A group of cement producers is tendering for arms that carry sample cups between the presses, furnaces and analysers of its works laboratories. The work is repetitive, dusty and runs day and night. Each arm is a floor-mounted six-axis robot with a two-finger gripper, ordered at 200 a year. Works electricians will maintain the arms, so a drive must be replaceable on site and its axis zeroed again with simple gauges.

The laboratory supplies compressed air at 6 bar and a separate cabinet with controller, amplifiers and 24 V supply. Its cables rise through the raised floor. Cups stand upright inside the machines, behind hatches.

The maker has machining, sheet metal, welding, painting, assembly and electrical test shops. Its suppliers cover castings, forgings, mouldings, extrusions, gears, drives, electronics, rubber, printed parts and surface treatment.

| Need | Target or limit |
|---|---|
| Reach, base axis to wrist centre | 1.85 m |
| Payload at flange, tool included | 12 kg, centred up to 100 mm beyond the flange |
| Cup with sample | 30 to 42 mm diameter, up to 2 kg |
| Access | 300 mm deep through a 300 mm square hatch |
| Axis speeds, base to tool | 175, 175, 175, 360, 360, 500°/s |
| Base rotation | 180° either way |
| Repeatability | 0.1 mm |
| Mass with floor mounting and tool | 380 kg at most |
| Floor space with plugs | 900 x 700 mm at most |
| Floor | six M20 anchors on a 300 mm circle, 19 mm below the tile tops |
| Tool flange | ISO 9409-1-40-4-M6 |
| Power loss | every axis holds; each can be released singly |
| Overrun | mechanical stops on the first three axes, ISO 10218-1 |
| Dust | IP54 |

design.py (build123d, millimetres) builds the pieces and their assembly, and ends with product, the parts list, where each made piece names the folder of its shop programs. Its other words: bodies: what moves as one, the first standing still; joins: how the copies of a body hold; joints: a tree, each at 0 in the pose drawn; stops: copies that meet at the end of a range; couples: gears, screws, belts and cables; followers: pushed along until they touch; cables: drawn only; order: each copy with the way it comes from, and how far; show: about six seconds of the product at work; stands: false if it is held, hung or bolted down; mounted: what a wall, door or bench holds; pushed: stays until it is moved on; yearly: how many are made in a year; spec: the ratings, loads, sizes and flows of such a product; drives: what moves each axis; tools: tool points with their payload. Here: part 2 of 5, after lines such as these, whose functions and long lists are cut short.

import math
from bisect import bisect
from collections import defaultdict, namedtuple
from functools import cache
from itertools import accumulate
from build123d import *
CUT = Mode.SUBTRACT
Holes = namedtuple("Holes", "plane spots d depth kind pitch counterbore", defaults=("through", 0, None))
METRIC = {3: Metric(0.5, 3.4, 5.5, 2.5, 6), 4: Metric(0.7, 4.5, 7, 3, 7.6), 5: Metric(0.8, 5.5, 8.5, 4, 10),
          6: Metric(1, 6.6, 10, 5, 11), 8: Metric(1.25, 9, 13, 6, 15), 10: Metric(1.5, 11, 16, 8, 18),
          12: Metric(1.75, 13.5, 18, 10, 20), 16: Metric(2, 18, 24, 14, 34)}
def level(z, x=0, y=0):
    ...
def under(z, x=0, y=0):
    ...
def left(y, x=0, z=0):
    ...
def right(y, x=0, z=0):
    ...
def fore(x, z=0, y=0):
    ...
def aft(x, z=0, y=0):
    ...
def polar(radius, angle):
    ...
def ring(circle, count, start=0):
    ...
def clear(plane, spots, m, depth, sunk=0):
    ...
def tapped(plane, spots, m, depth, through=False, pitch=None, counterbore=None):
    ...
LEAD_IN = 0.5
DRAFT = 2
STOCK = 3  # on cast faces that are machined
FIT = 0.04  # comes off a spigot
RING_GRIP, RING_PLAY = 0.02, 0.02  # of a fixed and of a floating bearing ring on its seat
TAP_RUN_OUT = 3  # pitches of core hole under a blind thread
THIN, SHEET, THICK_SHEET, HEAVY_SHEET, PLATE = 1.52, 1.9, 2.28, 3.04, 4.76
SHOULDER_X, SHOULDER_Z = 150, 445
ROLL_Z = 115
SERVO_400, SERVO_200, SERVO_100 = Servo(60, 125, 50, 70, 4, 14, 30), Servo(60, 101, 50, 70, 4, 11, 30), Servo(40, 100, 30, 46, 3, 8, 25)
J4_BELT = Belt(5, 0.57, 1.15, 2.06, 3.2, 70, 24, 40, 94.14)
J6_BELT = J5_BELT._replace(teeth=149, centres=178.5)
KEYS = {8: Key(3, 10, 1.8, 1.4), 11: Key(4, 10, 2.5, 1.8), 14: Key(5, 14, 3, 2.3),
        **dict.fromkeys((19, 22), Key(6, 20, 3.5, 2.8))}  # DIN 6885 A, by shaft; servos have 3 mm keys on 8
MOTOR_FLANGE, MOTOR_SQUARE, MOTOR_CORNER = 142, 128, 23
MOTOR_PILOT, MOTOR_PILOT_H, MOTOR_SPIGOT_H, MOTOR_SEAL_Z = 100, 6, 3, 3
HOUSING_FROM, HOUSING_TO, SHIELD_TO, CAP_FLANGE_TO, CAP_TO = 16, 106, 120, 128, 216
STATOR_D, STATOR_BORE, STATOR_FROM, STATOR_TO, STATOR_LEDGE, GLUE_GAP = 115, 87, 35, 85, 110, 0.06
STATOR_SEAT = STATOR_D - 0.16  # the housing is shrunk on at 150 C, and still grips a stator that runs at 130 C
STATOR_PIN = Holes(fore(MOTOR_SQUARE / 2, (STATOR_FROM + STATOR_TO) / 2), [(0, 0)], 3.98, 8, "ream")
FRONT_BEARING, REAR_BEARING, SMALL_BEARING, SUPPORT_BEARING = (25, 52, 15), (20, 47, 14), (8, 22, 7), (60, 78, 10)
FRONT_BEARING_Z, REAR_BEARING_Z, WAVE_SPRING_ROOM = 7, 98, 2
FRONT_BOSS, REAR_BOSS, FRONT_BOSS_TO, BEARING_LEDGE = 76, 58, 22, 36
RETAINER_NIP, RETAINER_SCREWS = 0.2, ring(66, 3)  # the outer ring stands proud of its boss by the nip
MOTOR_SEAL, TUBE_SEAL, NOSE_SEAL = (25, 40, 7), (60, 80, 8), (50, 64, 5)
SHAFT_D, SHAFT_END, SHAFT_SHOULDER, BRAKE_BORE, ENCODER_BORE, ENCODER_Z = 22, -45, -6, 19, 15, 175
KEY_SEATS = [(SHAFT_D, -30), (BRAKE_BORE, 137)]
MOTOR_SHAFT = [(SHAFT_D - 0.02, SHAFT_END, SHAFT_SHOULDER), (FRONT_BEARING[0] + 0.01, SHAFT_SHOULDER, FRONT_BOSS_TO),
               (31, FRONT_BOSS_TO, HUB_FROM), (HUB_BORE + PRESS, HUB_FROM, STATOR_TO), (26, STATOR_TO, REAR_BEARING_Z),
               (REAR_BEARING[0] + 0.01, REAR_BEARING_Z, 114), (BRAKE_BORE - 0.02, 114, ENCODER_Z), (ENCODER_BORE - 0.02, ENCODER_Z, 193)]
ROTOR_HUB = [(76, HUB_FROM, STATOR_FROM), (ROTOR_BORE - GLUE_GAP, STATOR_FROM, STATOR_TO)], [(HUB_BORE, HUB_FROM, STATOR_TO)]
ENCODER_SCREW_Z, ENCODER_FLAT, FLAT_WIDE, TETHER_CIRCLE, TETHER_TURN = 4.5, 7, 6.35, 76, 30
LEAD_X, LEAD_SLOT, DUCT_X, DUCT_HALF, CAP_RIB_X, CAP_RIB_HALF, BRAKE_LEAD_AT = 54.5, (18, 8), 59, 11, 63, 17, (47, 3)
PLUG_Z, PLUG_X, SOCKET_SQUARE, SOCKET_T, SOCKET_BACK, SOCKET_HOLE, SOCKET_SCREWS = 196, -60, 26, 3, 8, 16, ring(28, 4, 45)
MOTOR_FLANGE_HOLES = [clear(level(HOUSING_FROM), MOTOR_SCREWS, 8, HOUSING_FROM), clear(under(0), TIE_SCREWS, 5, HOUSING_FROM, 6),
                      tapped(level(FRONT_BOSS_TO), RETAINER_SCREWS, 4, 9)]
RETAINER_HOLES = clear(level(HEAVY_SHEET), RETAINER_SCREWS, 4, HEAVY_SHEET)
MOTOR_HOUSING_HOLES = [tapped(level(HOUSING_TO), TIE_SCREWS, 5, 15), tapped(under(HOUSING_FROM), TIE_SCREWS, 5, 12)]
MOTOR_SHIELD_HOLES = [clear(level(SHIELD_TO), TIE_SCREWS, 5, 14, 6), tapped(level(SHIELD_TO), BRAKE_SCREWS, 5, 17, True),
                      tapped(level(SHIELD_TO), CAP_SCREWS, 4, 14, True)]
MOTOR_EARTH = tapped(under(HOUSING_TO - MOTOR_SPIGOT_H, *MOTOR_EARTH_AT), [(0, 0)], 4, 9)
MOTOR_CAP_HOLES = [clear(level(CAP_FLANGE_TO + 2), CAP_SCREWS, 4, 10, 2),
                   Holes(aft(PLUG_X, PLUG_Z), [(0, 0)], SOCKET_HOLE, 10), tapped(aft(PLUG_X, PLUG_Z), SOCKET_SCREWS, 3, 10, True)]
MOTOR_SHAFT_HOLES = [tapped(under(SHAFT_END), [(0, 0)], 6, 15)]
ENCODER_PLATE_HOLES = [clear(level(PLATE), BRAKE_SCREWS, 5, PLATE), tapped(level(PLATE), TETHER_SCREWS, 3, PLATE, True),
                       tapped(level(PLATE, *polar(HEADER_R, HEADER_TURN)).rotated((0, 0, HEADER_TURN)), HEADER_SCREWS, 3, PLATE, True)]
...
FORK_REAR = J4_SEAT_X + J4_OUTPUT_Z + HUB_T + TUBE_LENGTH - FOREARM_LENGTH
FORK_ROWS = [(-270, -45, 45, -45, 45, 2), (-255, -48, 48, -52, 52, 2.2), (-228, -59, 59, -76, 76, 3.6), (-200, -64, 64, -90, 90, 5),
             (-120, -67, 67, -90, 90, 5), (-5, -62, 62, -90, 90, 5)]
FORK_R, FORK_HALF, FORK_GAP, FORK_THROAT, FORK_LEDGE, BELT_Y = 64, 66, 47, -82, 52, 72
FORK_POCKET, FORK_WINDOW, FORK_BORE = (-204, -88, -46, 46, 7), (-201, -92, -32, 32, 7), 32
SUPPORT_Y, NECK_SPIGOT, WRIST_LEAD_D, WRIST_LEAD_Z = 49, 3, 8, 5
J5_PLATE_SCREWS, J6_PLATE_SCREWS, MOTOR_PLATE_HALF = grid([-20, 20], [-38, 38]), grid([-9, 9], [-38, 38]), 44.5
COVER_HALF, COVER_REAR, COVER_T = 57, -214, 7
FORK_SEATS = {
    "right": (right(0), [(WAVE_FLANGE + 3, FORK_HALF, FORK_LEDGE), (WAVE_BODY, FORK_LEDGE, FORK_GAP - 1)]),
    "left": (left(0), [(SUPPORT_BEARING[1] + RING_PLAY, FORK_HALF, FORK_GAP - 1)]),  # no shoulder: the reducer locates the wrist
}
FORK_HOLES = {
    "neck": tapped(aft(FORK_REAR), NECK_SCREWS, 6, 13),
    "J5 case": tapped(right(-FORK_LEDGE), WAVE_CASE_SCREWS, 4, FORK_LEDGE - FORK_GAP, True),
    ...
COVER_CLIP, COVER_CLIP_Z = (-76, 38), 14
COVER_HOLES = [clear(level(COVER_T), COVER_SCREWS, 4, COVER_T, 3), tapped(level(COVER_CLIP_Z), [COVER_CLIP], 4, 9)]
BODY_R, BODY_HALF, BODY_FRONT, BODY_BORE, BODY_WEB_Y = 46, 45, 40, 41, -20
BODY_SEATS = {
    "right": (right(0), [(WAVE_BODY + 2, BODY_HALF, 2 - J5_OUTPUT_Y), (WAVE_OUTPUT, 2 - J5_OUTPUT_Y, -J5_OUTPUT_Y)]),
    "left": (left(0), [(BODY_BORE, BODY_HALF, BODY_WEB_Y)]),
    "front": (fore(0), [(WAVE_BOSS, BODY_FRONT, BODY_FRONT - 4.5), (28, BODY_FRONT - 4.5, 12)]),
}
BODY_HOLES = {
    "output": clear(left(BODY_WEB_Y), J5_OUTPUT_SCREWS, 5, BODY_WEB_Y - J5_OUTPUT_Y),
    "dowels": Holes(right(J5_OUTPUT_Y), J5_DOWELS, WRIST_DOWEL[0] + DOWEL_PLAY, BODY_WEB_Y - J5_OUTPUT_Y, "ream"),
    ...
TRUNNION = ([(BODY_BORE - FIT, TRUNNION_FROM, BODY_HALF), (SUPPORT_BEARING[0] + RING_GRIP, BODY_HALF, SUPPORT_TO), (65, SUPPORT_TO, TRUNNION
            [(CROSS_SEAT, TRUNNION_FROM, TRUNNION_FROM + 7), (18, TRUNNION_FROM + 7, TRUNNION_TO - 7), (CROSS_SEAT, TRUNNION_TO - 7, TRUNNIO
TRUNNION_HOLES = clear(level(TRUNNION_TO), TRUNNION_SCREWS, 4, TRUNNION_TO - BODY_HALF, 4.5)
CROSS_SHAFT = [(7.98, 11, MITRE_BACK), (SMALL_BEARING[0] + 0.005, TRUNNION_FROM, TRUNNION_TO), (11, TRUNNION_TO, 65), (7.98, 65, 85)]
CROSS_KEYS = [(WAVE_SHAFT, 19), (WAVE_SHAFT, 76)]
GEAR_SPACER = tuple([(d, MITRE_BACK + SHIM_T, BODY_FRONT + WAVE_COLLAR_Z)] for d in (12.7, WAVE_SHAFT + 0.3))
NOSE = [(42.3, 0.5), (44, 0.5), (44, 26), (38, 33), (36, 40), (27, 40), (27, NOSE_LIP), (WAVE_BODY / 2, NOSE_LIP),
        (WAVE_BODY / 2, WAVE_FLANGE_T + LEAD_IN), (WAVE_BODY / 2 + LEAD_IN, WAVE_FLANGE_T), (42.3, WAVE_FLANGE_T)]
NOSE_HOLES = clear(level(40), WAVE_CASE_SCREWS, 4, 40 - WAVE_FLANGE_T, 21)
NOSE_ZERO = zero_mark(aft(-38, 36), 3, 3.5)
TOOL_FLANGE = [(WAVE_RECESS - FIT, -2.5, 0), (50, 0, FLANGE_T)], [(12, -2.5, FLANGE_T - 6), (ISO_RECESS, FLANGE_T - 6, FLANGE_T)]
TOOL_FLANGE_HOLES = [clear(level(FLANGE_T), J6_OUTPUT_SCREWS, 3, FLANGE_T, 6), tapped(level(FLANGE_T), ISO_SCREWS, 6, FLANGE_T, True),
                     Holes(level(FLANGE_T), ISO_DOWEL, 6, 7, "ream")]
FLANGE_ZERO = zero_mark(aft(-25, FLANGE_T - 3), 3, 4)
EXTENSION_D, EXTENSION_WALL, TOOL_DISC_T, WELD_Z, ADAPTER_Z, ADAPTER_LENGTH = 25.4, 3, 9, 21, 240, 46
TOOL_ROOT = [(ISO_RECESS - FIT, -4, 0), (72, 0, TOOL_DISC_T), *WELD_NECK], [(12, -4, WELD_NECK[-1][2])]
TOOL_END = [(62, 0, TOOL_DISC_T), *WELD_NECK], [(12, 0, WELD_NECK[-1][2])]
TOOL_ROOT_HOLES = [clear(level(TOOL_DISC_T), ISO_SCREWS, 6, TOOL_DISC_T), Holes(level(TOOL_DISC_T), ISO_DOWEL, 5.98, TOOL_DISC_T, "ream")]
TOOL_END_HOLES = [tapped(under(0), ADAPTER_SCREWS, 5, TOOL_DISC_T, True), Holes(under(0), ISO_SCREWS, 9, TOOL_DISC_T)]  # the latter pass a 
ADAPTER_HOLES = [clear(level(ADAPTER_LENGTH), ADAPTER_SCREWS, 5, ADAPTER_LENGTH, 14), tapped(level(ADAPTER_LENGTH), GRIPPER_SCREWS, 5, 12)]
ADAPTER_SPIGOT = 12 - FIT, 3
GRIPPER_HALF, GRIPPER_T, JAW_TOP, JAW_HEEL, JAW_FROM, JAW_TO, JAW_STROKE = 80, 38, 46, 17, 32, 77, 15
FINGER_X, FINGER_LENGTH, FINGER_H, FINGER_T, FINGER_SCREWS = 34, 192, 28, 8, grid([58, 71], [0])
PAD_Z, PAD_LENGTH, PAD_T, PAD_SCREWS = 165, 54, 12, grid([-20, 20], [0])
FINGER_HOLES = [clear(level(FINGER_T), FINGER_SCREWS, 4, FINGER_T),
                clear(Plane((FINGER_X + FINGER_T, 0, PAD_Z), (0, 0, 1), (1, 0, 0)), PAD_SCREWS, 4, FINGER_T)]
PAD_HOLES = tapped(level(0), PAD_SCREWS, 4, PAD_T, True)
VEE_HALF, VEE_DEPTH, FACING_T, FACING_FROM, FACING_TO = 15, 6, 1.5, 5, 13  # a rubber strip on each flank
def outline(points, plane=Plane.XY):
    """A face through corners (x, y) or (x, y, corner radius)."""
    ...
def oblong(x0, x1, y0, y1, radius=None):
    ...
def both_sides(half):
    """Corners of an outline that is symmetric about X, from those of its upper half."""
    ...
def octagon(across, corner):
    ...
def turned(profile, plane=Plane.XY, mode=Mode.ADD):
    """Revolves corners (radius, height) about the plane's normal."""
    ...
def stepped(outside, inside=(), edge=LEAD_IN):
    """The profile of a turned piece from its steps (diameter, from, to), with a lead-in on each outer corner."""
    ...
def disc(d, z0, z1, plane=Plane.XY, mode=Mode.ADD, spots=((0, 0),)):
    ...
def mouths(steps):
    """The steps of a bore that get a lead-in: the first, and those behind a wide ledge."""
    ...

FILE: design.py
def seat(plane, steps):
    """Bores steps (diameter, from, to) against the plane's normal."""
    for d, top, floor in steps:
        mouth = [(d / 2 + LEAD_IN, top), (d / 2, top - LEAD_IN)] if (d, top, floor) in mouths(steps) else [(d / 2, top)]
        turned([(0, top), *mouth, (d / 2, floor), (0, floor)], plane, CUT)


def parted(profile, plane=Plane.XY, draft=DRAFT):
    """A round cast lump that is parted through its axis, on its own y = 0: its two ends slope away from the parting."""
    reach, low, high = max(p[0] for p in profile) + 1, min(p[1] for p in profile), max(p[1] for p in profile)
    lean = reach * math.tan(math.radians(draft))
    with BuildPart() as lump:
        turned([(r, z + (z == high) - (z == low), *corner) for r, z, *corner in profile])
        prism(both_sides([(high, 0), (high - lean, reach), (low + lean, reach), (low, 0)]), -reach, reach, Plane.ZY, Mode.INTERSECT)
    return plane.location * lump.part


def prism(points, z0, z1, plane=Plane.XY, mode=Mode.ADD):
    extrude(outline(points, plane.offset(z0)), z1 - z0, plane.z_dir, mode=mode)


def drafted(points, up, down=0, edge=0, plane=Plane.XY, draft=DRAFT):
    """A cast lump: its outline on the parting, drawn up and down with draft, its far edges rounded."""
    face, halves = outline(points), []
    for way, reach in ((1, up), (-1, down)):
        if reach:
            half = Solid.extrude(face, (0, 0, way * reach))
            sides = [f for f in half.faces() if abs(f.normal_at().Z) < 0.5]
            half = half.draft(sides, Plane((0, 0, 0), z_dir=(0, 0, way)), draft)
            halves.append(half.fillet(edge, half.edges().group_by(Axis.Z)[-(way > 0)]) if edge else half)
    return plane.location * (halves[0].fuse(halves[1]) if up and down else halves[0])


def drill(*patterns):
    for h in patterns:
        disc(h.d, 0, -h.depth, h.plane, CUT, h.spots)
        if h.kind == "blind tap":
            disc(h.d - h.pitch, 0, -h.depth - TAP_RUN_OUT * h.pitch, h.plane, CUT, h.spots)
        if h.kind == "blind ream":
            r, floor = h.d / 2, -h.depth
            for x, y in h.spots:
                turned([(0, floor), (r, floor), (0, floor - 0.6 * r)], Plane(h.plane.location * Pos(x, y)), CUT)  # the drill's point
        if h.counterbore:
            disc(h.counterbore[0], 0, -h.counterbore[1], h.plane, CUT, h.spots)


def section(x, y0, y1, z0, z1, n):
    """A section across X, widest on the parting z = 0, with draft; n: 2 is an ellipse, 5 nearly square."""
    y, half, edges = (y0 + y1) / 2, (y1 - y0) / 2, []
    for high in (z1, z0):
        lean = math.tan(math.radians(DRAFT)) * abs(high)
        turns = [k * math.pi / 400 for k in range(401)]
        rise = [math.sin(t) ** (2 / n) if 0 < k < 400 else 0 for k, t in enumerate(turns)]
        wide = [math.copysign(abs(math.cos(t)) ** (2 / n), math.cos(t)) for t in turns]
        fine = [Vector(x, y + (half - lean * r) * w, high * r) for w, r in zip(wide, rise)]
        run = [0, *accumulate((b - a).length for a, b in zip(fine, fine[1:]))]
        spots = [(bisect(run, s := run[-1] * k / 12) - 1, s) for k in range(1, 12)]
        points = [fine[i] + (fine[i + 1] - fine[i]) * ((s - run[i]) / (run[i + 1] - run[i])) for i, s in spots]
        ways = [Vector(0, -lean, way * high).normalized() * (run[-1] / 12) for way in (1, -1)]
        edges.append(Edge.make_spline([fine[0], *points, fine[-1]], ways, parameters=list(range(13)), scale=False))
    return Wire(edges)


def even(rows, count=28):
    """Rows at even steps, on curves that pass through the given ones and never overshoot them."""
    steps = [b[0] - a[0] for a, b in zip(rows, rows[1:])]
    rates = [[(v - u) / h for u, v in zip(a, b)] for a, b, h in zip(rows, rows[1:], steps)]
    inner = [[2 * p * q / (p + q) if p * q > 0 else 0 for p, q in zip(a, b)] for a, b in zip(rates, rates[1:])]
    slopes = [rates[0], *inner, rates[-1]]
    for i in range(count):
        s, k = i * sum(steps) / (count - 1), 0
        while k < len(steps) - 1 and s > steps[k]:
            s, k = s - steps[k], k + 1
        t, h = s / steps[k], steps[k]
        yield [(1 + 2 * t) * (1 - t) ** 2 * a + t * (1 - t) ** 2 * h * p + t * t * (3 - 2 * t) * b + t * t * (t - 1) * h * q
               for a, b, p, q in zip(rows[k], rows[k + 1], slopes[k], slopes[k + 1])]


def sculpted(rows, plane):
    """A smooth solid along X through rows (x, y0, y1, z0, z1, n), parted on the plane."""
    return Solid.make_loft([plane * section(*row) for row in even(rows)])


def folded(path, thickness):
    """The section of a bent sheet from the corners of its middle line; the inside radius is one thickness."""
    line = [Vector(p) for p in path]
    ways = [(b - a).normalized() for a, b in zip(line, line[1:])]
    sides = {1: [], -1: []}
    for p, a, b in zip(line, ways[:1] + ways, ways + ways[-1:]):
        mitre, turn = Vector(0, 0, 1).cross(a + b) / (1 + a.dot(b)), a.cross(b).Z
        for side, corners in sides.items():
            x, y, _ = p + mitre * (side * thickness / 2)
            corners.append((x, y, thickness * (1 if turn * side > 0 else 2)) if abs(turn) > 1e-6 else (x, y))
    return sides[-1] + sides[1][::-1]


def ports(planes, depth=PORT_DEPTH):
    """Grease ways into a gear chamber, tapped M10 x 1 for their plugs."""
    return [h for plane in planes for h in (Holes(plane, [(0, 0)], 9, depth), tapped(plane, [(0, 0)], 10, 13, pitch=1))]


def flank_angle(teeth, module, radius, backlash):
    """Half the angle that an involute tooth of 20 degrees spans at a radius."""
    pitch_r, pressure = teeth * module / 2, math.radians(20)
    here = math.acos(min(1, pitch_r * math.cos(pressure) / radius))
    return math.degrees((math.pi * module / 2 - backlash) / (2 * pitch_r) + math.tan(pressure) - pressure - math.tan(here) + here)


def cut_teeth(teeth, width):
    pitch_r = teeth * MODULE / 2
    root, tip = pitch_r - 1.25 * MODULE, pitch_r + 1.2 * MODULE
    start = max(root, pitch_r * math.cos(math.radians(20)))
    flank = [polar(r, 180 / teeth - flank_angle(teeth, MODULE, r, BACKLASH)) for r in (root, start, (start + tip) / 2, tip)]
    with BuildSketch() as gaps:
        with BuildLine():
            for points in (flank, [(x, -y) for x, y in flank]):
                ThreePointArc(*points[1:])
                if start > root:
                    Line(*points[:2])
            for x, y in (flank[0], flank[-1]):
                Line((x, y), (x, -y))
        make_face()
    extrude([Rot(0, 0, 360 * (k + 0.5) / teeth) * gaps.face() for k in range(teeth)], width, (0, 0, 1), mode=CUT)


def keyway(bore, z0, z1):
    key = KEYS[bore]
    prism(oblong(0, bore / 2 + key.rise, -key.width / 2, key.width / 2), z0, z1, mode=CUT)


def key_seat(d, z):
    """The floor of a shaft's keyway; its x runs along the shaft."""
    return Plane((d / 2 - KEYS[d].depth, 0, z), (0, 0, 1), (1, 0, 0))


def key_outline(key):
    with BuildSketch(mode=Mode.PRIVATE) as slot:
        SlotOverall(key.length, key.width)
    return slot.face()


def keyed_shaft(steps, seats):
    with BuildPart() as shaft:
        turned(stepped(steps))
        for d, z in seats:
            extrude(key_seat(d, z) * key_outline(KEYS[d]), KEYS[d].width, mode=CUT)
    return shaft.part


def slots(spots, width, depth, angle=0):
    with BuildSketch() as holes:
        with Locations(*spots):
            SlotCenterToCenter(TENSION, width, rotation=angle)
    extrude(holes.sketch, depth, mode=CUT)


# ---------------------------------------------------------------- base


@cache
def make_floor_plate():
    with BuildPart() as plate:
        disc(FLOOR_PLATE_D, -FLOOR_PLATE_T, 0)
        drill(*FLOOR_PLATE_HOLES)
    return plate.part


@cache
def base_skin():
    parting = level(-STOCK)
    with BuildPart() as skin:
        turned(BASE_BELL)
        add(drafted(both_sides([(-140, 40, 30), (-100, 100, 20), (-95, 150, 18), (TUNNEL_END - 5.8, 150, 18)]), TUNNEL_H + STOCK, 0, 10, parting, 1.2))
        add(drafted(oblong(*SERVICE_PAD, 8), 10, plane=level(SERVICE_Z + STOCK - 10)))
        add(drafted(both_sides([(STOP_LUG_X, 40, 20), (142, 44)]), STOP_LUG_Z + STOCK, 0, 9, parting))
        with PolarLocations(0, len(FOOT_BOLTS)):
            add(drafted(both_sides([(272, 42, 38), (160, 72)]), FOOT_H + STOCK, 0, 6, parting))
    return skin.part


@cache
def base_core():
    """The room under the deck and the cable tunnel, with prints below, behind and through the service window."""
    with BuildPart() as core:
        turned(BASE_ROOM)
        prism(oblong(LEVER_X - 20, 220, -84, 84, 12), PIVOT_Z - LEVER_HEEL - LEVER_FLOOR, DECK_TOP, mode=CUT)  # under the stop lever
        add(drafted(both_sides([(-154, 42, 60), (-112, 124, 16), (-330, 124, 16)]), 134, 0, 8, level(TUNNEL_FLOOR)))
        add(drafted(oblong(*SERVICE_WINDOW, 12), 55, plane=level(145)))
    return core.part


def foot_slot():
    with BuildSketch(mode=Mode.PRIVATE) as slot:
        SlotCenterToCenter(FOOT_SLOT_TRAVEL, BASE_HOLES["dowel"].d, rotation=90)
    return slot.face()


@cache
def make_base():
    with BuildPart() as base:
        add(base_skin())
        add(base_core(), mode=CUT)
        disc(800, 0, -10, mode=CUT)
        disc(320, BASE_H, BASE_H + 10, mode=CUT)
        prism(oblong(-265, -179, -110, 110), SERVICE_Z, SERVICE_Z + 10, mode=CUT)
        band = [(TUNNEL_END, BOX_HALF), (TUNNEL_BAND, BOX_HALF, 9.5), (TUNNEL_BAND, 160), (-300, 160)]
        prism(both_sides(band), 0, BASE_H, mode=CUT)  # the connector box slips over this end
        prism(oblong(*LEVER_POCKET), PIVOT_Z - LEVER_HEEL, BASE_H, mode=CUT)
        seat(Plane.XY, BASE_SEATS)
        drill(*BASE_HOLES.values())
        extrude(under(0, *FOOT_DOWELS[1]) * foot_slot(), BASE_HOLES["dowel"].depth, (0, 0, 1), mode=CUT)
    return base.part


@cache
def make_connector_box():
    side, rear = BOX_HALF + SHEET / 2, BOX_REAR + SHEET / 2
    with BuildPart() as box:
        prism(folded([(BOX_FRONT, side), (rear, side), (rear, -side), (BOX_FRONT, -side)], SHEET), BOX_FLOOR - SHEET, BOX_TOP)
        wide, high = POWER_WINDOW
        prism(oblong(-wide / 2, wide / 2, -high / 2, high / 2, 3), -SHEET, 0, BOX_HOLES["power"].plane, CUT)
        drill(*BOX_HOLES.values())
    return box.part


@cache
def make_box_frame():
    """Floor, front and top of the connector box: it lies between the box's walls and is welded to them all round."""
    floor, face, top = BOX_FLOOR - SHEET / 2, BOX_FACE - SHEET / 2, BOX_TOP - SHEET / 2
    with BuildPart() as frame:
        prism(folded([(BOX_REAR, floor), (face, floor), (face, top), (BOX_REAR, top)], SHEET), -BOX_HALF, BOX_HALF, right(0))
        prism(both_sides([(BOX_FRONT, BOX_HALF), (BOX_REAR + SHEET, BOX_HALF, SHEET)]), 0, LID_Z, mode=Mode.INTERSECT)
        prism(oblong(*TOP_WINDOW, 3), BOX_TOP - SHEET, BOX_TOP, mode=CUT)
        prism(oblong(*FRONT_WINDOW, 3), -SHEET, 0, fore(BOX_FACE), CUT)
        drill(*FRAME_HOLES.values())
    return frame.part


def gasket(window):
    """Drawn as cut, before it is squeezed."""
    with BuildPart() as foam:
        prism(oblong(*[edge + side * GASKET_WIDE for edge, side in zip(window, (-1, 1, -1, 1))], 8), 0, FOAM_T)
        prism(oblong(*window, 3), 0, FOAM_T, mode=CUT)
    return foam.part


@cache
def make_box_gasket():
    return gasket(FRONT_WINDOW)


@cache
def make_lid_gasket():
    return gasket(TOP_WINDOW)


@cache
def make_box_lid():
    side, top = BOX_SIDE + LID_PLAY + SHEET / 2, LID_Z + SHEET / 2
    with BuildPart() as lid:
        prism(folded([(-side, 144), (-side, top), (side, top), (side, 144)], SHEET), LID_REAR + 5, BOX_FRONT, fore(0))
        prism(folded([(LID_REAR, 156), (LID_REAR, top), (BOX_REAR, top)], SHEET), 2 - BOX_HALF, BOX_HALF - 2, right(0))  # drip lip
        drill(*LID_HOLES, LID_EARTH, LID_BATTERY)
    return lid.part


@cache
def make_service_cover():
    with BuildPart() as cover:
        prism(oblong(*SERVICE_PAD, 8), 0, THICK_SHEET)
        drill(SERVICE_COVER_HOLES)
    return cover.part


def lever_outline():
    toe, instep = (tuple(Vector(LEVER_TOE, v).rotate(Axis.Z, LEVER_TILT))[:2] for v in (-LEVER_HEEL, -4))
    rise, flare = polar(LEVER_FACE, LEVER_TILT)
    half = [(*toe, 1), (*instep, 4), (LEVER_HALF, 28, 12), (LEVER_HALF, LEVER_NECK, 12), (LEVER_HALF + flare, LEVER_NECK + rise, 4),
            (LEVER_HALF + flare, LEVER_TOP, 3)]
    return [(0, -LEVER_HEEL / math.cos(math.radians(LEVER_TILT)), 20), *half, *[(-u, v, r) for u, v, r in half[::-1]]]


@cache
def make_stop_lever():
    """The turret's rib tips it over from one sole to the other, so that J1 stops just past a half turn either way.
    Tipped, the flank of its head stands upright and meets the damper flat on."""
    with BuildPart() as lever:
        prism(lever_outline(), 0, LEVER_T)
        drill(LEVER_HOLE)
    return lever.part


@cache
def make_cable_tube():
    with BuildPart() as tube:
        turned(stepped(*CABLE_TUBE))
    return tube.part


# ---------------------------------------------------------------- turret


@cache
def turret_skin():
    shoulder, face = right(0, SHOULDER_X, SHOULDER_Z), STOCK - SHOULDER_FACE
    with BuildPart() as skin:
        add(parted([(0, TURRET_FOOT - 5.8), (144.5, TURRET_FOOT - 5.8), (147, 208, 20), (160, 236, 10), (158, 260, 18), (0, 260)], draft=1.3))
        add(drafted(oblong(TABLE_REAR - 6, TABLE_FRONT, TABLE_UNDER, TABLE_Z + 6), 80, 80, 0, right(0)))
        add(drafted(oblong(GUIDE_X - 58, GUIDE_X + 58, 225, GUIDE_Z + 7), 132, 132, 0, right(0)))  # pads for a harness guide
        add(drafted(oblong(GUARD_HEEL - 4, GUIDE_X - 50, 245, TABLE_Z + 5), GUARD_TOE, GUARD_TOE, 0, right(0)))  # and for the guard's feet
        pedestal = [(62, 220, 16), (132, 220, 30), (258, 285, 30), (272, SHOULDER_Z, 16), (44, SHOULDER_Z, 16), (62, 330, 60)]
        add(drafted(pedestal, 76, 32, 12, right(0)))
        turned([(0, -MOTOR_Y - STOCK), (98, -MOTOR_Y - STOCK), (102, -38, 6), (SHOULDER_R - 1.5, -36, 14), (SHOULDER_R, 0),
                (SHOULDER_R - 3, face), (0, face)], shoulder)
        for spot in (J2_BUFFER, J2_FRONT_BUFFER):
            turned([(0, -26), (STOP_BOSS + 1, -26, 8), (STOP_BOSS + 1.6, 0), (STOP_BOSS, face), (0, face)], right(0, *spot))
        add(drafted(oblong(46, J2_BUFFER[0] + 10, 250, J2_BUFFER[1]), 72, 20, 4, right(0)))  # web under the stop's boss
        add(drafted(oblong(*STOP_RIB), STOP_RIB_HALF, STOP_RIB_HALF, 2, right(0)))
        add(drafted(oblong(250, FITTING_X + 4, FITTING_Z - 13, FITTING_Z + 13), 38, 4, 0, right(0)))  # pad for fittings
        add(drafted(oblong(SHOULDER_X - 38, SHOULDER_X + 38, 560, SYNC_PAD_Z + 5), 74, 12, 0, right(0)))
    return skin.part


def seat_core(plane, steps, start, end):
    """A core that leaves stock in stepped bores, with a print at each end."""
    profile, z = [(0, start)], start
    for d, _, floor in steps[:-1]:
        profile += [(d / 2 - STOCK, z), (d / 2 - STOCK, floor + STOCK, 4)]
        z = floor + STOCK
    with BuildPart() as core:
        turned(profile + [(steps[-1][0] / 2 - STOCK, z), (steps[-1][0] / 2 - STOCK, end), (0, end)], plane)
    return core.part


def chamber_core(plane, steps):
    """The seat of a cycloidal reducer, the grease room behind it, and the way to the motor."""
    flange, (_, top, _), (body, _, _) = steps
    return seat_core(plane, [flange, (body, top, -WEB_Y - STOCK), (PILOT_CORE + 2 * STOCK, 0, 0)], 115, -90)


@cache
def turret_cores():
    with BuildPart() as gear_room:
        plane, (_, *steps) = TURRET_SEATS["under"]
        add(seat_core(plane, steps, -150, -288))
        disc(PINION_ROOM - 2 * STOCK, 208, 295, level(0, J1_MOTOR_X))
        prism(oblong(-128, -70, -52, 52, 16), 225, 242)
    with BuildPart() as pocket:
        add(drafted(PEDESTAL_POCKET, 58, 60, 6, right(0)))
        turned([(0, -26), (STOP_BOSS, -26, 8), (STOP_BOSS + 2, 70), (0, 70)], right(0, *J2_BUFFER), CUT)  # boss of the stop pin
    return gear_room.part, chamber_core(*TURRET_SEATS["right"]), pocket.part


@cache
def make_turret():
    with BuildPart() as turret:
        add(turret_skin())
        add(turret_cores(), mode=CUT)
        disc(320, TURRET_FOOT, TURRET_FOOT - 10, mode=CUT)
        prism(oblong(-200, TABLE_FRONT + 1, -104, 104), TABLE_Z, TABLE_Z + 10, mode=CUT)
        prism(oblong(-200, TABLE_REAR, -90, 90), 230, TABLE_Z, mode=CUT)
        prism(oblong(FITTING_X, 280, -45, 10), FITTING_Z - 14, FITTING_Z + 14, mode=CUT)
        for y0, y1 in ((-140, GUIDE_PAD_Y), (-GUIDE_PAD_Y, 140)):
            prism(oblong(GUIDE_X - 62, GUIDE_X + 62, y0, y1), GUIDE_Z, GUIDE_Z + 10, mode=CUT)
        prism(oblong(SHOULDER_X - 40, SHOULDER_X + 40, -80, 20), SYNC_PAD_Z, SYNC_PAD_Z + 10, mode=CUT)
        disc(2 * SHOULDER_R, 0, 10, right(SHOULDER_FACE, SHOULDER_X, SHOULDER_Z), CUT)
        disc(2 * STOP_BOSS + 4, 0, 10, right(SHOULDER_FACE, *J2_BUFFER), CUT)
        disc(2 * STOP_BOSS + 4, 0, 10, right(SHOULDER_FACE, *J2_FRONT_BUFFER), CUT)
        disc(2 * SHOULDER_R, 0, 10, TURRET_SEATS["left"][0], CUT)
        for plane, steps in TURRET_SEATS.values():
            seat(plane, steps)
        drill(*TURRET_HOLES.values(), *ports(TURRET_PORTS), *ports([TURRET_DRAIN], DRAIN_DEPTH))
    return turret.part


@cache
def make_centre_gear():
    with BuildPart() as gear:
        turned(stepped(*CENTRE_GEAR))
        cut_teeth(GEAR_TEETH, GEAR_WIDTH)
        drill(CENTRE_GEAR_HOLES)
    return gear.part


@cache
def make_pinion():
    with BuildPart() as pinion:
        turned(stepped(*PINION))
        cut_teeth(PINION_TEETH, PINION_WIDTH)
        keyway(SHAFT_D, 0, PINION_LENGTH)
    return pinion.part


@cache
def make_motor_guard():
    rear = TABLE_REAR - THICK_SHEET / 2
    with BuildPart() as guard:
        walls = [(GUARD_FRONT, GUARD_HALF), (rear, GUARD_HALF), (rear, -GUARD_HALF), (GUARD_FRONT, -GUARD_HALF)]
        prism(folded(walls, THICK_SHEET), TABLE_Z + 6, GUARD_TOP - 6)
        for side in (1, -1):
            foot = [(side * y, TABLE_Z + z) for y, z in ((GUARD_HALF, 20), (GUARD_HALF, THICK_SHEET / 2), (GUARD_TOE, THICK_SHEET / 2))]
            prism(folded(foot, THICK_SHEET), GUARD_HEEL, GUARD_FRONT, fore(0))
        roof = [(rear, GUARD_FOOT), (rear, GUARD_TOP), (GUARD_FRONT, GUARD_TOP)]
        prism(folded(roof, THICK_SHEET), 6 - GUARD_HALF, GUARD_HALF - 6, right(0))
        drill(*GUARD_HOLES)
    return guard.part


@cache
def make_sync_plate():
    """At the zero of J2 its point faces the mark on the lower arm's inner face."""
    with BuildPart() as plate:
        prism([(-34, -72, 3), (-8, -72), (0, -85, 1), (8, -72), (34, -72, 3), (34, -40, 3), (-34, -40, 3)], 0, PLATE)
        drill(SYNC_PLATE_HOLES)
    return plate.part

@cache
def make_stop_pin():
    with BuildPart() as pin:
        turned(stepped(STOP_PIN, edge=1))
        neck, wide = STOP_RELIEF
        turned(oblong(neck / 2, STOP_THREAD, -STOP_DEPTH - wide, -STOP_DEPTH), mode=CUT)
        for plane in (fore(0), aft(0)):
            prism(oblong(-STOP_HEAD, STOP_HEAD, BUFFER_H, BUFFER_H + STOP_HEAD_H), STOP_FLATS / 2, STOP_HEAD, plane, CUT)
    return pin.part


def saddle(span, holes, height):
    half, foot, top, end = (span + THICK_SHEET) / 2, THICK_SHEET / 2, height + THICK_SHEET / 2, holes.spots[-1][0] + 8
    with BuildPart() as strap:
        path = [(-end, foot), (-half, foot), (-half, top), (half, top), (half, foot), (end, foot)]
        prism(folded(path, THICK_SHEET), -CLAMP_WIDE / 2, CLAMP_WIDE / 2, right(0))
        drill(holes)
    return strap.part


@cache
def make_harness_guide():
    return saddle(CLAMP_SPAN, CLAMP_HOLES, GUIDE_H)


@cache
def make_harness_clamp():
    return saddle(CLAMP_SPAN, CLAMP_HOLES, CLAMP_H)


@cache
def make_relief_clamp():
    return saddle(RELIEF_SPAN, RELIEF_HOLES, CLAMP_H)


@cache
def make_turret_clamp():
    return saddle(STAY_SPAN, TURRET_CLAMP_HOLES, CLAMP_H)


@cache
def make_cable_stay():
    foot, back = GUIDE_Z + PLATE / 2, STAY_Y + PLATE / 2
    with BuildPart() as stay:
        path = [(STAY_TOE, foot), (STAY_HEEL, foot), (back, STAY_KNEE), (back, STAY_Z + LINER_WIDE / 2)]
        prism(folded(path, PLATE), STAY_X - STAY_HALF, STAY_X + STAY_HALF, fore(0))
        drill(*STAY_HOLES)
    return stay.part


def lanes(names):
    """Where each cable lies across a clamp."""
    edges = [0, *accumulate(HARNESS[name] + LANE_WEB for name in names)]
    return {name: (a + b - edges[-1]) / 2 for name, a, b in zip(names, edges, edges[1:])}


def liner(span, height, grooves):
    """One of two like halves that keep the cables off a saddle's edges: ears hold it, and its grooves (x, diameter) flare at both ends."""
    side, end, neck = span / 2 - 0.3, LINER_WIDE / 2, CLAMP_WIDE / 2 + 0.3
    with BuildPart() as half:
        prism([(-side, -height / 2, 3), (side, -height / 2, 3), (side, 0), (-side, 0)], -end, end, right(0))
        for y0, y1 in ((-end, -neck), (neck, end)):
            prism(oblong(-side - LINER_EAR, side + LINER_EAR, 3 - height / 2, 0), y0, y1, right(0))
        for x, d in grooves:
            bell = [(0, end), (d / 2 + LINER_FLARE, end), (d / 2, end - 2 * LINER_FLARE, 10)]
            turned(both_sides(bell), right(0, x), CUT)
    return half.part


def gripping(names):
    return [(x, HARNESS[name] - CABLE_SQUEEZE) for name, x in lanes(names).items()]


@cache
def make_clamp_liner():
    return liner(CLAMP_SPAN, CLAMP_H, gripping(ARM_LANES))


@cache
def make_relief_liner():
    return liner(RELIEF_SPAN, CLAMP_H, gripping(RELIEF_LANES))


@cache
def make_turret_liner():
    return liner(STAY_SPAN, CLAMP_H, gripping(STAY_LANES))


@cache
def make_guide_liner():
    """The harness slides through its window."""
    x, z, end = CLAMP_SPAN / 2 - 4, GUIDE_H / 2 - 5, LINER_WIDE / 2
    stations = [(-end, LINER_FLARE), (2 * LINER_FLARE - end, 0), (end - 2 * LINER_FLARE, 0), (end, LINER_FLARE)]
    with BuildPart() as half:
        add(liner(CLAMP_SPAN, GUIDE_H, []))
        loft([outline(oblong(-x - out, x + out, -z - out, z + out, 8 + out), right(y)) for y, out in stations], True, mode=CUT)
    return half.part


# ---------------------------------------------------------------- main motor, for J1, J2 and J3

FLANGE_OUTLINE, MOTOR_OUTLINE = octagon(MOTOR_FLANGE, 9), octagon(MOTOR_SQUARE, MOTOR_CORNER)
MOTOR_FLANGE_SEATS = [(level(0), [(FRONT_BEARING[1] - RING_GRIP, FRONT_BOSS_TO - RETAINER_NIP, FRONT_BEARING_Z),
                                  (BEARING_LEDGE, FRONT_BEARING_Z, 0)]),
                      (under(0), [(MOTOR_SEAL[1], MOTOR_PILOT_H, -MOTOR_SEAL_Z)])]
MOTOR_HOUSING_SEATS = [(level(0), [(STATOR_SEAT, HOUSING_TO, STATOR_FROM), (STATOR_LEDGE, STATOR_FROM, HOUSING_FROM - 1.5)]),
                       (under(HOUSING_FROM), [(STATOR_LEDGE, 0, -1)])]
REAR_SEAT = REAR_BEARING[2] + WAVE_SPRING_ROOM  # the rear bearing floats against a wave spring
MOTOR_SHIELD_SEATS = [(under(REAR_BEARING_Z), [(REAR_BEARING[1] + RING_PLAY, 0, -REAR_SEAT),
                                               (BEARING_LEDGE, -REAR_SEAT, REAR_BEARING_Z - SHIELD_TO - 1)])]
MOTOR_FLANGE_SPIGOTS = [(level(0), [(FRONT_BOSS, FRONT_BOSS_TO - RETAINER_NIP, HOUSING_FROM + MOTOR_SPIGOT_H),
                                    (STATOR_LEDGE - 0.06, HOUSING_FROM + MOTOR_SPIGOT_H, HOUSING_FROM)]),
                        (under(0), [(MOTOR_PILOT - 0.1, MOTOR_PILOT_H, 0)])]
MOTOR_SHIELD_SPIGOTS = [(under(HOUSING_TO), [(REAR_BOSS, HOUSING_TO - REAR_BEARING_Z, MOTOR_SPIGOT_H), (STATOR_SEAT - 0.06, MOTOR_SPIGOT_H, 0)])]


def spigot(plane, steps):
    """Round steps (diameter, top, foot) that stand on the plane, each with a lead-in."""
    for d, top, foot in steps:
        turned([(0, foot), (d / 2, foot), (d / 2, top - LEAD_IN), (d / 2 - LEAD_IN, top), (0, top)], plane)


@cache
def make_motor_flange():
    with BuildPart() as flange:
        prism(FLANGE_OUTLINE, 0, HOUSING_FROM)
        for plane, steps in MOTOR_FLANGE_SPIGOTS:
            spigot(plane, steps)
        for plane, steps in MOTOR_FLANGE_SEATS:
            seat(plane, steps)
        drill(*MOTOR_FLANGE_HOLES)
    return flange.part


@cache
def make_motor_housing():
    with BuildPart() as housing:
        prism(MOTOR_OUTLINE, HOUSING_FROM, HOUSING_TO)
        for plane, steps in MOTOR_HOUSING_SEATS:
            seat(plane, steps)
        drill(*MOTOR_HOUSING_HOLES, STATOR_PIN)
    return housing.part


def lead_slot():
    with BuildSketch(mode=Mode.PRIVATE) as slot:
        with Locations((LEAD_X, 0)):
            SlotOverall(*LEAD_SLOT, rotation=90)
    return slot.face()


@cache
def make_motor_shield():
    with BuildPart() as shield:
        prism(MOTOR_OUTLINE, HOUSING_TO, SHIELD_TO)
        spigot(*MOTOR_SHIELD_SPIGOTS[0])
        seat(*MOTOR_SHIELD_SEATS[0])
        extrude(lead_slot(), SHIELD_TO, (0, 0, 1), mode=CUT)
        drill(*MOTOR_SHIELD_HOLES, MOTOR_EARTH)
    return shield.part


@cache
def motor_cap_skin():
    foot = SHIELD_TO - STOCK
    quarter = [(61.5, 29, 9), (29, 61.5, 9)]  # the corners are cut back for its screws
    quarter.insert(1, (40.5, 40.5, 12))
    with BuildPart() as cap:
        add(drafted(MOTOR_OUTLINE, CAP_FLANGE_TO + 2 - foot, plane=level(foot)))
        walls = both_sides(quarter + [(-x, y, r) for x, y, r in quarter[::-1]])
        add(drafted(walls, CAP_TO - foot, 0, 5, level(foot), 1.5))
        add(drafted(oblong(-CAP_RIB_X, CAP_RIB_X, -CAP_RIB_HALF, CAP_RIB_HALF, 6), CAP_TO - foot, 0, 3, level(foot), 1))
    return cap.part


@cache
def motor_cap_core():
    with BuildPart() as core:
        turned([(0, SHIELD_TO - 35), (53, SHIELD_TO - 35), (54.5, SHIELD_TO - STOCK), (51.5, CAP_TO - 5, 4), (0, CAP_TO - 5)])
        add(drafted(oblong(0, DUCT_X, -DUCT_HALF, DUCT_HALF, 5), CAP_TO - 8 - SHIELD_TO, 32, 3, level(SHIELD_TO - STOCK), 1))
    return core.part


@cache
def make_motor_cap():
    with BuildPart() as cap:
        add(motor_cap_skin())
        add(motor_cap_core(), mode=CUT)
        disc(180, SHIELD_TO, SHIELD_TO - 10, mode=CUT)
        prism(oblong(-CAP_RIB_HALF, CAP_RIB_HALF, -SOCKET_SQUARE / 2 - 1, CAP_TO - PLUG_Z), 0, STOCK, aft(PLUG_X, PLUG_Z), CUT)
        drill(*MOTOR_CAP_HOLES)
    return cap.part


@cache
def make_motor_shaft():
    with BuildPart() as shaft:
        add(keyed_shaft(MOTOR_SHAFT, KEY_SEATS))
        prism(oblong(-8, 8, -FLAT_WIDE / 2, FLAT_WIDE / 2), 0, 2, fore(ENCODER_FLAT, ENCODER_Z + ENCODER_SCREW_Z), CUT)
        drill(*MOTOR_SHAFT_HOLES)
    return shaft.part


@cache
def make_bearing_retainer():
    """Clamps the locating bearing's outer ring, which a warm aluminium seat no longer grips."""
    return round_part([(FRONT_BOSS, 0, HEAVY_SHEET)], [(45, 0, HEAVY_SHEET)], [RETAINER_HOLES], 0)


@cache
def make_rotor_hub():
    with BuildPart() as hub:
        turned(stepped(*ROTOR_HUB))
    return hub.part


@cache
def make_encoder_plate():
    with BuildPart() as plate:
        with BuildSketch():
            Circle(51)
            Circle(12, mode=CUT)
            with Locations(BRAKE_LEAD_AT):
                Circle(7, mode=CUT)
        extrude(amount=PLATE)
        drill(*ENCODER_PLATE_HOLES)
    return plate.part


# ---------------------------------------------------------------- lower arm


@cache
def lower_arm_skin():
    with BuildPart() as skin:
        add(sculpted(ARM_ROWS, level(ARM_PARTING)))
        for hub in HUBS:
            turned([(0, -STOCK), (hub.radius - 2, -STOCK), (hub.radius, ARM_PARTING), (hub.radius - 1.2, ARM_HUB_H + STOCK, 18),
                    (0, ARM_HUB_H + STOCK)], level(0, hub.x))
        for start, end, tip, y0, y1 in ARM_LANDS:
            land = [(start, y0, 6), (end, y0, 60), (tip, 0.74 * y0, 10), (tip, 0.74 * y1, 10), (end, y1, 60), (start, y1, 6)]
            blend = [(end + (tip - end) / 8, 0), (tip, 34), (tip, 0)]
            add(drafted(land, 8, ARM_PARTING - ARM_LAND_Z, 3, level(ARM_PARTING), 1.1) - Solid.extrude(outline(blend, right(y0)), (0, y1 - y0, 0)))
        for x in CLAMP_XS:
            add(drafted(oblong(x - 17, x + 17, -60, 60, 8), 46, plane=level(CLAMP_Z + STOCK - 46), draft=4))
        for spot in TIE_BOSSES:
            turned([(0, -18), (10, -18), (8, STOCK), (0, STOCK)], level(CLAMP_Z, *spot))
        add(drafted(oblong(*FITTING_PAD, 4), 22, 22, 2, level(ARM_PARTING)))
    return skin.part


@cache
def lower_arm_cores():
    rows = [(x, y0 + ARM_WALL, y1 - ARM_WALL, z0 + ARM_WALL, z1 - ARM_WALL, n) for x, y0, y1, z0, z1, n in even(ARM_ROWS) if 80 < x < 830]
    with BuildPart() as core:
        add(sculpted(rows, level(ARM_PARTING)))
        for x in ARM_WINDOWS:
            turned([(0, -15), (ARM_WINDOW_D / 2 - 1, -15), (ARM_WINDOW_D / 2 + 1, 50), (0, 50)], level(0, x))
        disc(2 * HUBS[0].recess + 36, 0, CLAMP_Z, mode=CUT)
    with BuildPart() as recesses:
        for hub in HUBS:
            turned([(0, ARM_WEB), (hub.recess - 2, ARM_WEB, 3), (hub.recess, ARM_HUB_H), (hub.recess - 1, 120), (0, 120)], level(0, hub.x))
    return core.part, *recesses.solids()


@cache
def make_lower_arm():
    with BuildPart() as arm:
        add(lower_arm_skin())
        add(lower_arm_cores(), mode=CUT)
        for hub in HUBS:
            disc(2 * hub.radius, 0, 10, under(0, hub.x), CUT)
            seat(under(0, hub.x), [(hub.unit.output, 0, OUTPUT_Y - ARM_Y)])
            disc(hub.cap + 3, 0, 40, level(ARM_HUB_H, hub.x), CUT)
        for x in CLAMP_XS:
            disc(124, 0, 10, level(CLAMP_Z, x), CUT)
        disc(20, CLAMP_Z, CLAMP_Z + 10, mode=CUT, spots=TIE_BOSSES)
        drill(*ARM_OUTPUT_HOLES, *ARM_DOWEL_HOLES, *ARM_CAP_HOLES, *ARM_CLAMP_HOLES, ARM_TIE_HOLES, ARM_FITTING_HOLES, *ARM_ZEROS)
    return arm.part


def cap_wall(hub, out):
    """The inside (out = 0) or outside (out = THIN) of a spun cap, from its crown to its rim."""
    shift = out * math.tan(math.atan2(hub.dome_h, 6) / 2)
    return [(0, hub.dome_h + out), (hub.dome / 2 - 6 + shift, hub.dome_h + out, 14 + out), (hub.dome / 2 + shift, out, 5 - out), (hub.cap / 2, out)]


def cap_holes(hub):
    return clear(level(THIN), hub.cap_screws, 4, THIN)


def hub_cap(hub):
    with BuildPart() as cap:
        turned(cap_wall(hub, 0) + cap_wall(hub, THIN)[::-1])
        drill(cap_holes(hub))
    return cap.part


@cache
def make_shoulder_cap():
    return hub_cap(HUBS[0])


@cache
def make_elbow_cap():
    return hub_cap(HUBS[1])


# ---------------------------------------------------------------- elbow


@cache
def elbow_skin():
    rim, face = SHROUD_Y + STOCK, ELBOW_CAST_FACE
    with BuildPart() as skin:
        add(drafted(ELBOW_SIDE, ELBOW_HALF, ELBOW_HALF, 10, right(0)))
        turned([(0, -rim), (ELBOW_R - 2.5, -rim, 4), (ELBOW_R, 0), (ELBOW_R - 3, face), (0, face)], right(0))
        barrel = [(0, 161), (62, 161), (BARREL_R, 205, 50), (BARREL_R, BARREL_END + 5, 9), (0, BARREL_END + 5)]
        add(parted(barrel, fore(0, ROLL_Z).rotated((90, 0, 0))))
        add(drafted(oblong(HATCH[0] - 2, HATCH[1] + 2, 240, HATCH_Z + 5), 57, 57, 0, right(0)))
        for corners in (ELBOW_RIB, oblong(*ELBOW_PAD, 9)):
            add(drafted(corners, 5, 0, 1, right(2 - ELBOW_HALF), 10))
        for side, top, bosses in ((right, face, RIGHT_BOSSES), (left, ELBOW_FACE + STOCK, [(BUSH_AT, 27), (ELBOW_CLIP, 9)])):
            for spot, radius in bosses:
                turned([(0, 62), (radius + 2, 62), (radius, top), (0, top)], side(0, *spot))
        turned([(0, MOTOR_Y + STOCK), (100, MOTOR_Y + STOCK), (102, rim + 1), (0, rim + 1)], left(0), CUT)  # shroud of the motor
    return skin.part


@cache
def elbow_cores():
    with BuildPart() as room:
        add(drafted(ELBOW_ROOM, ELBOW_HALF - ELBOW_WALL, ELBOW_HALF - ELBOW_WALL, 5, right(0)))
        prism(oblong(*HATCH_WINDOW, 10), 240, 295)
        prism(oblong(-42, 42, -52, 52, 10), -20, 40, aft(ELBOW_REAR, REAR_COVER_Z))
        add(seat_core(*ELBOW_SEATS["front"], 315, 205))
        floor, tip = -STOP_DEPTH - 6, -STOP_DEPTH - STOP_STUD - 18
        boss = [(0, tip), (STOP_THREAD, tip, 5), (STOP_THREAD + 1, floor, 4), (STOP_BOSS, floor, 8), (STOP_BOSS + 1.5, 0), (0, 0)]  # of the stop pin
        turned(boss, ELBOW_SEATS["stop"][0], CUT)
        prism(oblong(-30, 30, -70, 0), floor + 8, 0, ELBOW_SEATS["stop"][0], CUT)  # web down to the floor
    return room.part, chamber_core(*ELBOW_SEATS["right"])


@cache
def make_elbow_housing():
    with BuildPart() as housing:
        add(elbow_skin())
        add(elbow_cores(), mode=CUT)
        prism(oblong(-160, 165, -120, 250), 0, 15, right(-ELBOW_FACE), CUT)
        disc(198, 0, 10, left(MOTOR_Y), CUT)
        disc(2 * ELBOW_R, 0, 10, left(SHROUD_Y), CUT)  # it lies on this rim while the seats of J3 are cut
        disc(60, 0, 15, left(ELBOW_FACE, *BUSH_AT), CUT)
        disc(58, 0, 15, right(-ELBOW_FACE, *BUSH_AT), CUT)
        disc(24, 0, 15, left(ELBOW_FACE, *ELBOW_CLIP), CUT)
        disc(2 * BARREL_R + 4, 0, 10, fore(BARREL_END, ROLL_Z), CUT)
        disc(240, 0, 10, aft(ELBOW_REAR, REAR_COVER_Z), CUT)
        prism(oblong(HATCH[0] - 13, HATCH[1] + 13, -70, 70), HATCH_Z, HATCH_Z + 10, mode=CUT)
        for plane, steps in ELBOW_SEATS.values():
            seat(plane, steps)
        drill(*ELBOW_HOLES.values(), *ports(ELBOW_PORTS))
    return housing.part


@cache
def make_rear_cover():
    with BuildPart() as cover:
        prism(oblong(-60, 60, -62, 62, 10), 0, THICK_SHEET)
        drill(*REAR_COVER_HOLES)
    return cover.part


@cache
def make_hatch():
    with BuildPart() as hatch:
        prism(oblong(*HATCH, 6), 0, HATCH_T)
        prism(oblong(*BELT_WINDOW, 5), 0, HATCH_T, mode=CUT)
        drill(*HATCH_HOLES)
    return hatch.part


@cache
def make_belt_cover():
    with BuildPart() as cover:
        prism(oblong(*BELT_COVER, 6), 0, THICK_SHEET)
        drill(BELT_COVER_HOLES)
    return cover.part


HANGER_OUTLINE = [(-HANGER_HALF, -34, 4), (HANGER_HALF, -34, 4), (HANGER_HALF, HANGER_TOP), (-HANGER_HALF, HANGER_TOP)]
HANGER_SEAT = under(0), [(SERVO_400.pilot + 0.05, 0, -HANGER_T - 0.5)]


def servo_holes(servo, thickness=PLATE):
    return tapped(level(thickness), ring(servo.circle, 4, 45), servo.screw, thickness, True)


@cache
def make_motor_hanger():
    """Hangs the J4 servo under the hatch, by three screws that let it down 6 mm to slacken the belt."""
    with BuildPart() as hanger:
        prism(HANGER_OUTLINE, 0, HANGER_T)
        seat(*HANGER_SEAT)
        drill(HANGER_HOLES, servo_holes(SERVO_400, HANGER_T))
    return hanger.part


@cache
def make_hanger_shim():
    """Lies between hanger and hatch; a gauge thinner or thicker sets the tension of the J4 belt."""
    with BuildPart() as shim:
        prism(oblong(-6, 6, -HANGER_HALF, HANGER_HALF, 2), 0, THIN)
        drill(clear(level(THIN), HATCH_HOLES[1].spots, 4, THIN))
    return shim.part


@cache
def make_valve_bracket():
    side, top = -ELBOW_FACE - HEAVY_SHEET / 2, SHELF_Z - HEAVY_SHEET / 2
    with BuildPart() as bracket:
        prism(folded([(side, 100), (side, top), (SHELF_END, top)], HEAVY_SHEET), -170, 100, fore(0))
        prism(BRACKET_SIDE, -100, 100, right(0), Mode.INTERSECT)
        drill(*BRACKET_HOLES)
    return bracket.part


def pulley_groove(belt, teeth):
    """Radius at which the centre of a groove's round bottom lies."""
    return teeth * belt.pitch / (2 * math.pi) - belt.land - belt.tooth - 0.12 + belt.groove / 2


def cut_grooves(belt, teeth, z0, z1):
    with BuildSketch(level(z0)) as grooves:
        with PolarLocations(pulley_groove(belt, teeth) + 1, teeth):
            SlotCenterToCenter(2, belt.groove)
    extrude(grooves.sketch, z1 - z0, mode=CUT)


@cache
def make_roll_pulley():
    with BuildPart() as pulley:
        turned(stepped(*ROLL_PULLEY))
        cut_grooves(J4_BELT, J4_BELT.driven, *ROLL_PULLEY[0][1][1:])  # HTD 5M
        drill(ROLL_PULLEY_HOLES)
    return pulley.part


# ---------------------------------------------------------------- forearm and wrist


@cache
def make_roll_liner():
    with BuildPart() as liner:
        turned(stepped(*ROLL_LINER))
        drill(ROLL_LINER_HOLES)
    return liner.part


@cache
def make_forearm_hub():
    with BuildPart() as hub:
        turned(stepped(*FOREARM_HUB))
        drill(*FOREARM_HUB_HOLES, FOREARM_DOWEL_HOLE, FOREARM_ZERO)
    return hub.part


ROOT_RIM = [(64.5, ROOT_T + 6), (64.5, ROOT_T), (ROOT_D / 2 - 4, ROOT_T), (ROOT_D / 2, ROOT_T - 6), (ROOT_D / 2, 0)]
TUBE_SEATS = [(under(0), [(ROOT_PILOT, 0, -6)]), (level(TUBE_LENGTH), [(NECK_PILOT, 0, -NECK_T - 4)])]


@cache
def forearm_tube_skin():
    with BuildPart() as skin:
        add(parted(oblong(0, ROOT_D / 2 + STOCK, -5, ROOT_T + 4)))
        add(parted([(0, 4), *TUBE_SKIN, (0, TUBE_SKIN[-1][1])]))
    return skin.part


@cache
def forearm_tube_core():
    neck = NECK_PILOT / 2 - STOCK
    with BuildPart() as core:
        turned([(0, -45), (45, -45), *TUBE_ROOM, (neck, TUBE_ROOM[-1][1]), (neck, TUBE_LENGTH + 40), (0, TUBE_LENGTH + 40)])
    return core.part


@cache
def make_forearm_tube():
    with BuildPart() as tube:
        add(forearm_tube_skin())
        add(forearm_tube_core(), mode=CUT)
        turned([*ROOT_RIM, (0, 0), (0, -10), (100, -10), (100, ROOT_T + 6)], mode=CUT)
        disc(100, TUBE_LENGTH, TUBE_LENGTH + 10, mode=CUT)
        disc(NECK_LAND, TUBE_LENGTH - NECK_T, TUBE_LENGTH - NECK_T - 5, mode=CUT)  # under the heads of the neck screws
        for plane, steps in TUBE_SEATS:
            seat(plane, steps)
        drill(*FOREARM_TUBE_HOLES)
    return tube.part


@cache
def fork_skin():
    side = FORK_HALF + STOCK
    with BuildPart() as skin:
        add(sculpted(FORK_ROWS, right(0)))
        turned([(0, -95), (FORK_R - 3, -95), (FORK_R, 0), (FORK_R - 3, 95), (0, 95)], right(0))
        prism(both_sides([(80, side), (FORK_REAR - 3, side), (FORK_REAR - 5.5, 0)]), -80, 80, mode=Mode.INTERSECT)
    return skin.part


@cache
def fork_cores():
    x0, x1, z0, z1, radius = FORK_WINDOW
    with BuildPart() as room:
        add(drafted(both_sides([(FORK_THROAT - 7, 55, 10), (-205, 53, 16), (-240, 30, 12)]), 44, 44, 5, right(0)))
        prism(oblong(x0 + STOCK, x1 - STOCK, z0 + STOCK, z1 - STOCK, radius), -100, 100, right(0))
        disc(FORK_BORE, -300, -235, fore(0))
    with BuildPart() as gap:
        prism(oblong(FORK_THROAT, 95, -FORK_GAP, FORK_GAP, 6), -95, 95)
    return room.part, gap.part

@cache
def make_wrist_fork():
    with BuildPart() as fork:
        add(fork_skin())
        add(fork_cores(), mode=CUT)
        for plane, steps in FORK_SEATS.values():
            prism(oblong(-280, 80, -80, 80), FORK_HALF, FORK_HALF + 10, plane, CUT)
            prism(oblong(*FORK_POCKET), FORK_LEDGE, FORK_HALF, plane, CUT)
            prism(oblong(*FORK_WINDOW), FORK_LEDGE - 12, FORK_LEDGE, plane, CUT)
            seat(plane, steps)
        neck = (NECK_PILOT - FIT) / 2
        turned([(0, NECK_SPIGOT), (neck - LEAD_IN, NECK_SPIGOT), (neck, NECK_SPIGOT - LEAD_IN), (neck, 0), (60, 0), (60, 10), (0, 10)], aft(FORK_REAR), CUT)
        drill(*FORK_HOLES.values())
    return fork.part


def stadium(x0, x1, radius):
    return oblong(x0 - radius, x1 + radius, -radius, radius, radius - 1)


@cache
def wrist_cover_skin():
    foot = level(-2)
    with BuildPart() as cover:
        add(drafted(both_sides([(COVER_HALF, COVER_HALF, COVER_HALF - 1), (COVER_REAR, COVER_HALF, 30)]), COVER_T + 2, 0, 1, foot))
        add(drafted(stadium(-J6_BELT.centres, 0, 31), 24, 0, 8, foot, 15))  # ridge over the belt
        turned([(0, 0), (46, 0), (38, 26, 12), (0, 26)])
        turned([(0, 0), (9, 0), (8, COVER_CLIP_Z + 2), (0, COVER_CLIP_Z + 2)], level(0, *COVER_CLIP))
    return cover.part


@cache
def wrist_cover_core():
    with BuildPart() as core:
        add(drafted(stadium(-J6_BELT.centres, 0, 25), 19.5, 15, 4, level(-2), 15))
        turned([(0, -20), (39, -20), (41, -2), (34, 21.5, 8), (0, 21.5)])
    return core.part


@cache
def make_wrist_cover():
    with BuildPart() as cover:
        add(wrist_cover_skin())
        add(wrist_cover_core(), mode=CUT)
        disc(500, 0, -10, mode=CUT)
        disc(17, 0, 10, level(COVER_CLIP_Z, *COVER_CLIP), CUT)
        drill(*COVER_HOLES)
    return cover.part


BODY_OUTLINE = both_sides([(BODY_FRONT, BODY_R, 2), (-BODY_R, BODY_R, BODY_R - 1)])


@cache
def make_wrist_body():
    with BuildPart() as body:
        prism(BODY_OUTLINE, -BODY_HALF, BODY_HALF, right(0))
        for plane, steps in BODY_SEATS.values():
            seat(plane, steps)
        drill(*BODY_HOLES.values())
    return body.part


def motor_plate(servo, screws):
    with BuildPart() as plate:
        prism(oblong(-servo.square / 2 - 1, servo.square / 2 + 1, -MOTOR_PLATE_HALF, MOTOR_PLATE_HALF, 4), 0, PLATE)
        disc(servo.pilot + 0.3, 0, PLATE, mode=CUT)
        slots(screws, METRIC[4].clearance, PLATE)
        drill(servo_holes(servo))
    return plate.part


@cache
def make_j5_motor_plate():
    return motor_plate(SERVO_200, J5_PLATE_SCREWS)


@cache
def make_j6_motor_plate():
    return motor_plate(SERVO_100, J6_PLATE_SCREWS)


@cache
def make_trunnion():
    with BuildPart() as trunnion:
        turned(stepped(*TRUNNION))
        drill(TRUNNION_HOLES)
    return trunnion.part


@cache
def make_cross_shaft():
    return keyed_shaft(CROSS_SHAFT, CROSS_KEYS)


@cache
def make_gear_spacer():
    """Sets the mounting distance of the J6 mitre gear from the collar of the reducer's shaft, and takes its thrust."""
    return round_part(*GEAR_SPACER, edge=0)


@cache
def make_wrist_nose():
    with BuildPart() as nose:
        turned(NOSE)
        drill(NOSE_HOLES, NOSE_ZERO)
    return nose.part


@cache
def make_tool_flange():
    with BuildPart() as flange:
        turned(stepped(*TOOL_FLANGE))
        drill(*TOOL_FLANGE_HOLES, FLANGE_ZERO)
    return flange.part


# ---------------------------------------------------------------- tool


@cache
def make_extension_root():
    with BuildPart() as root:
        turned(stepped(*TOOL_ROOT))
        drill(*TOOL_ROOT_HOLES)
    return root.part


@cache
def make_extension_tube():
    with BuildPart() as tube:
        with BuildSketch():
            Circle(EXTENSION_D / 2)
            Circle(EXTENSION_D / 2 - EXTENSION_WALL, mode=CUT)
        extrude(amount=ADAPTER_Z - 2 * WELD_Z)
    return tube.part


@cache
def make_extension_end():
    with BuildPart() as end:
        turned(stepped(*TOOL_END))
        drill(*TOOL_END_HOLES)
    return end.part


ADAPTER_OUTLINE = oblong(-32, 32, -31, 31, 14)
ADAPTER_SPIGOTS = [(plane, [(*ADAPTER_SPIGOT, 0)]) for plane in (under(0), level(ADAPTER_LENGTH))]
PAD_OUTLINE = [(-PAD_LENGTH / 2, 0), (-PAD_LENGTH / 2, -PAD_T, 1), (-VEE_HALF, -PAD_T), (0, VEE_DEPTH - PAD_T, 12), (VEE_HALF, -PAD_T),
               (PAD_LENGTH / 2, -PAD_T, 1), (PAD_LENGTH / 2, 0)]  # the vee takes sample cups of 30 to 42 mm
FINGER_OUTLINE = [(FINGER_X, 0, 3), (JAW_TO + 2, 0), (JAW_TO + 2, FINGER_T, 1), (FINGER_X + FINGER_T, FINGER_T, 8),
                  (FINGER_X + FINGER_T, FINGER_LENGTH, 3), (FINGER_X, FINGER_LENGTH)]


@cache
def make_gripper_adapter():
    with BuildPart() as adapter:
        prism(ADAPTER_OUTLINE, 0, ADAPTER_LENGTH)
        for plane, steps in ADAPTER_SPIGOTS:
            spigot(plane, steps)
        drill(*ADAPTER_HOLES)
    return adapter.part


@cache
def make_finger():
    with BuildPart() as finger:
        prism(FINGER_OUTLINE, -FINGER_H / 2, FINGER_H / 2, right(0))
        drill(*FINGER_HOLES)
    return finger.part


@cache
def make_finger_pad():
    with BuildPart() as pad:
        prism(PAD_OUTLINE, -FINGER_H / 2, FINGER_H / 2, right(0))
        drill(PAD_HOLES)
    return pad.part
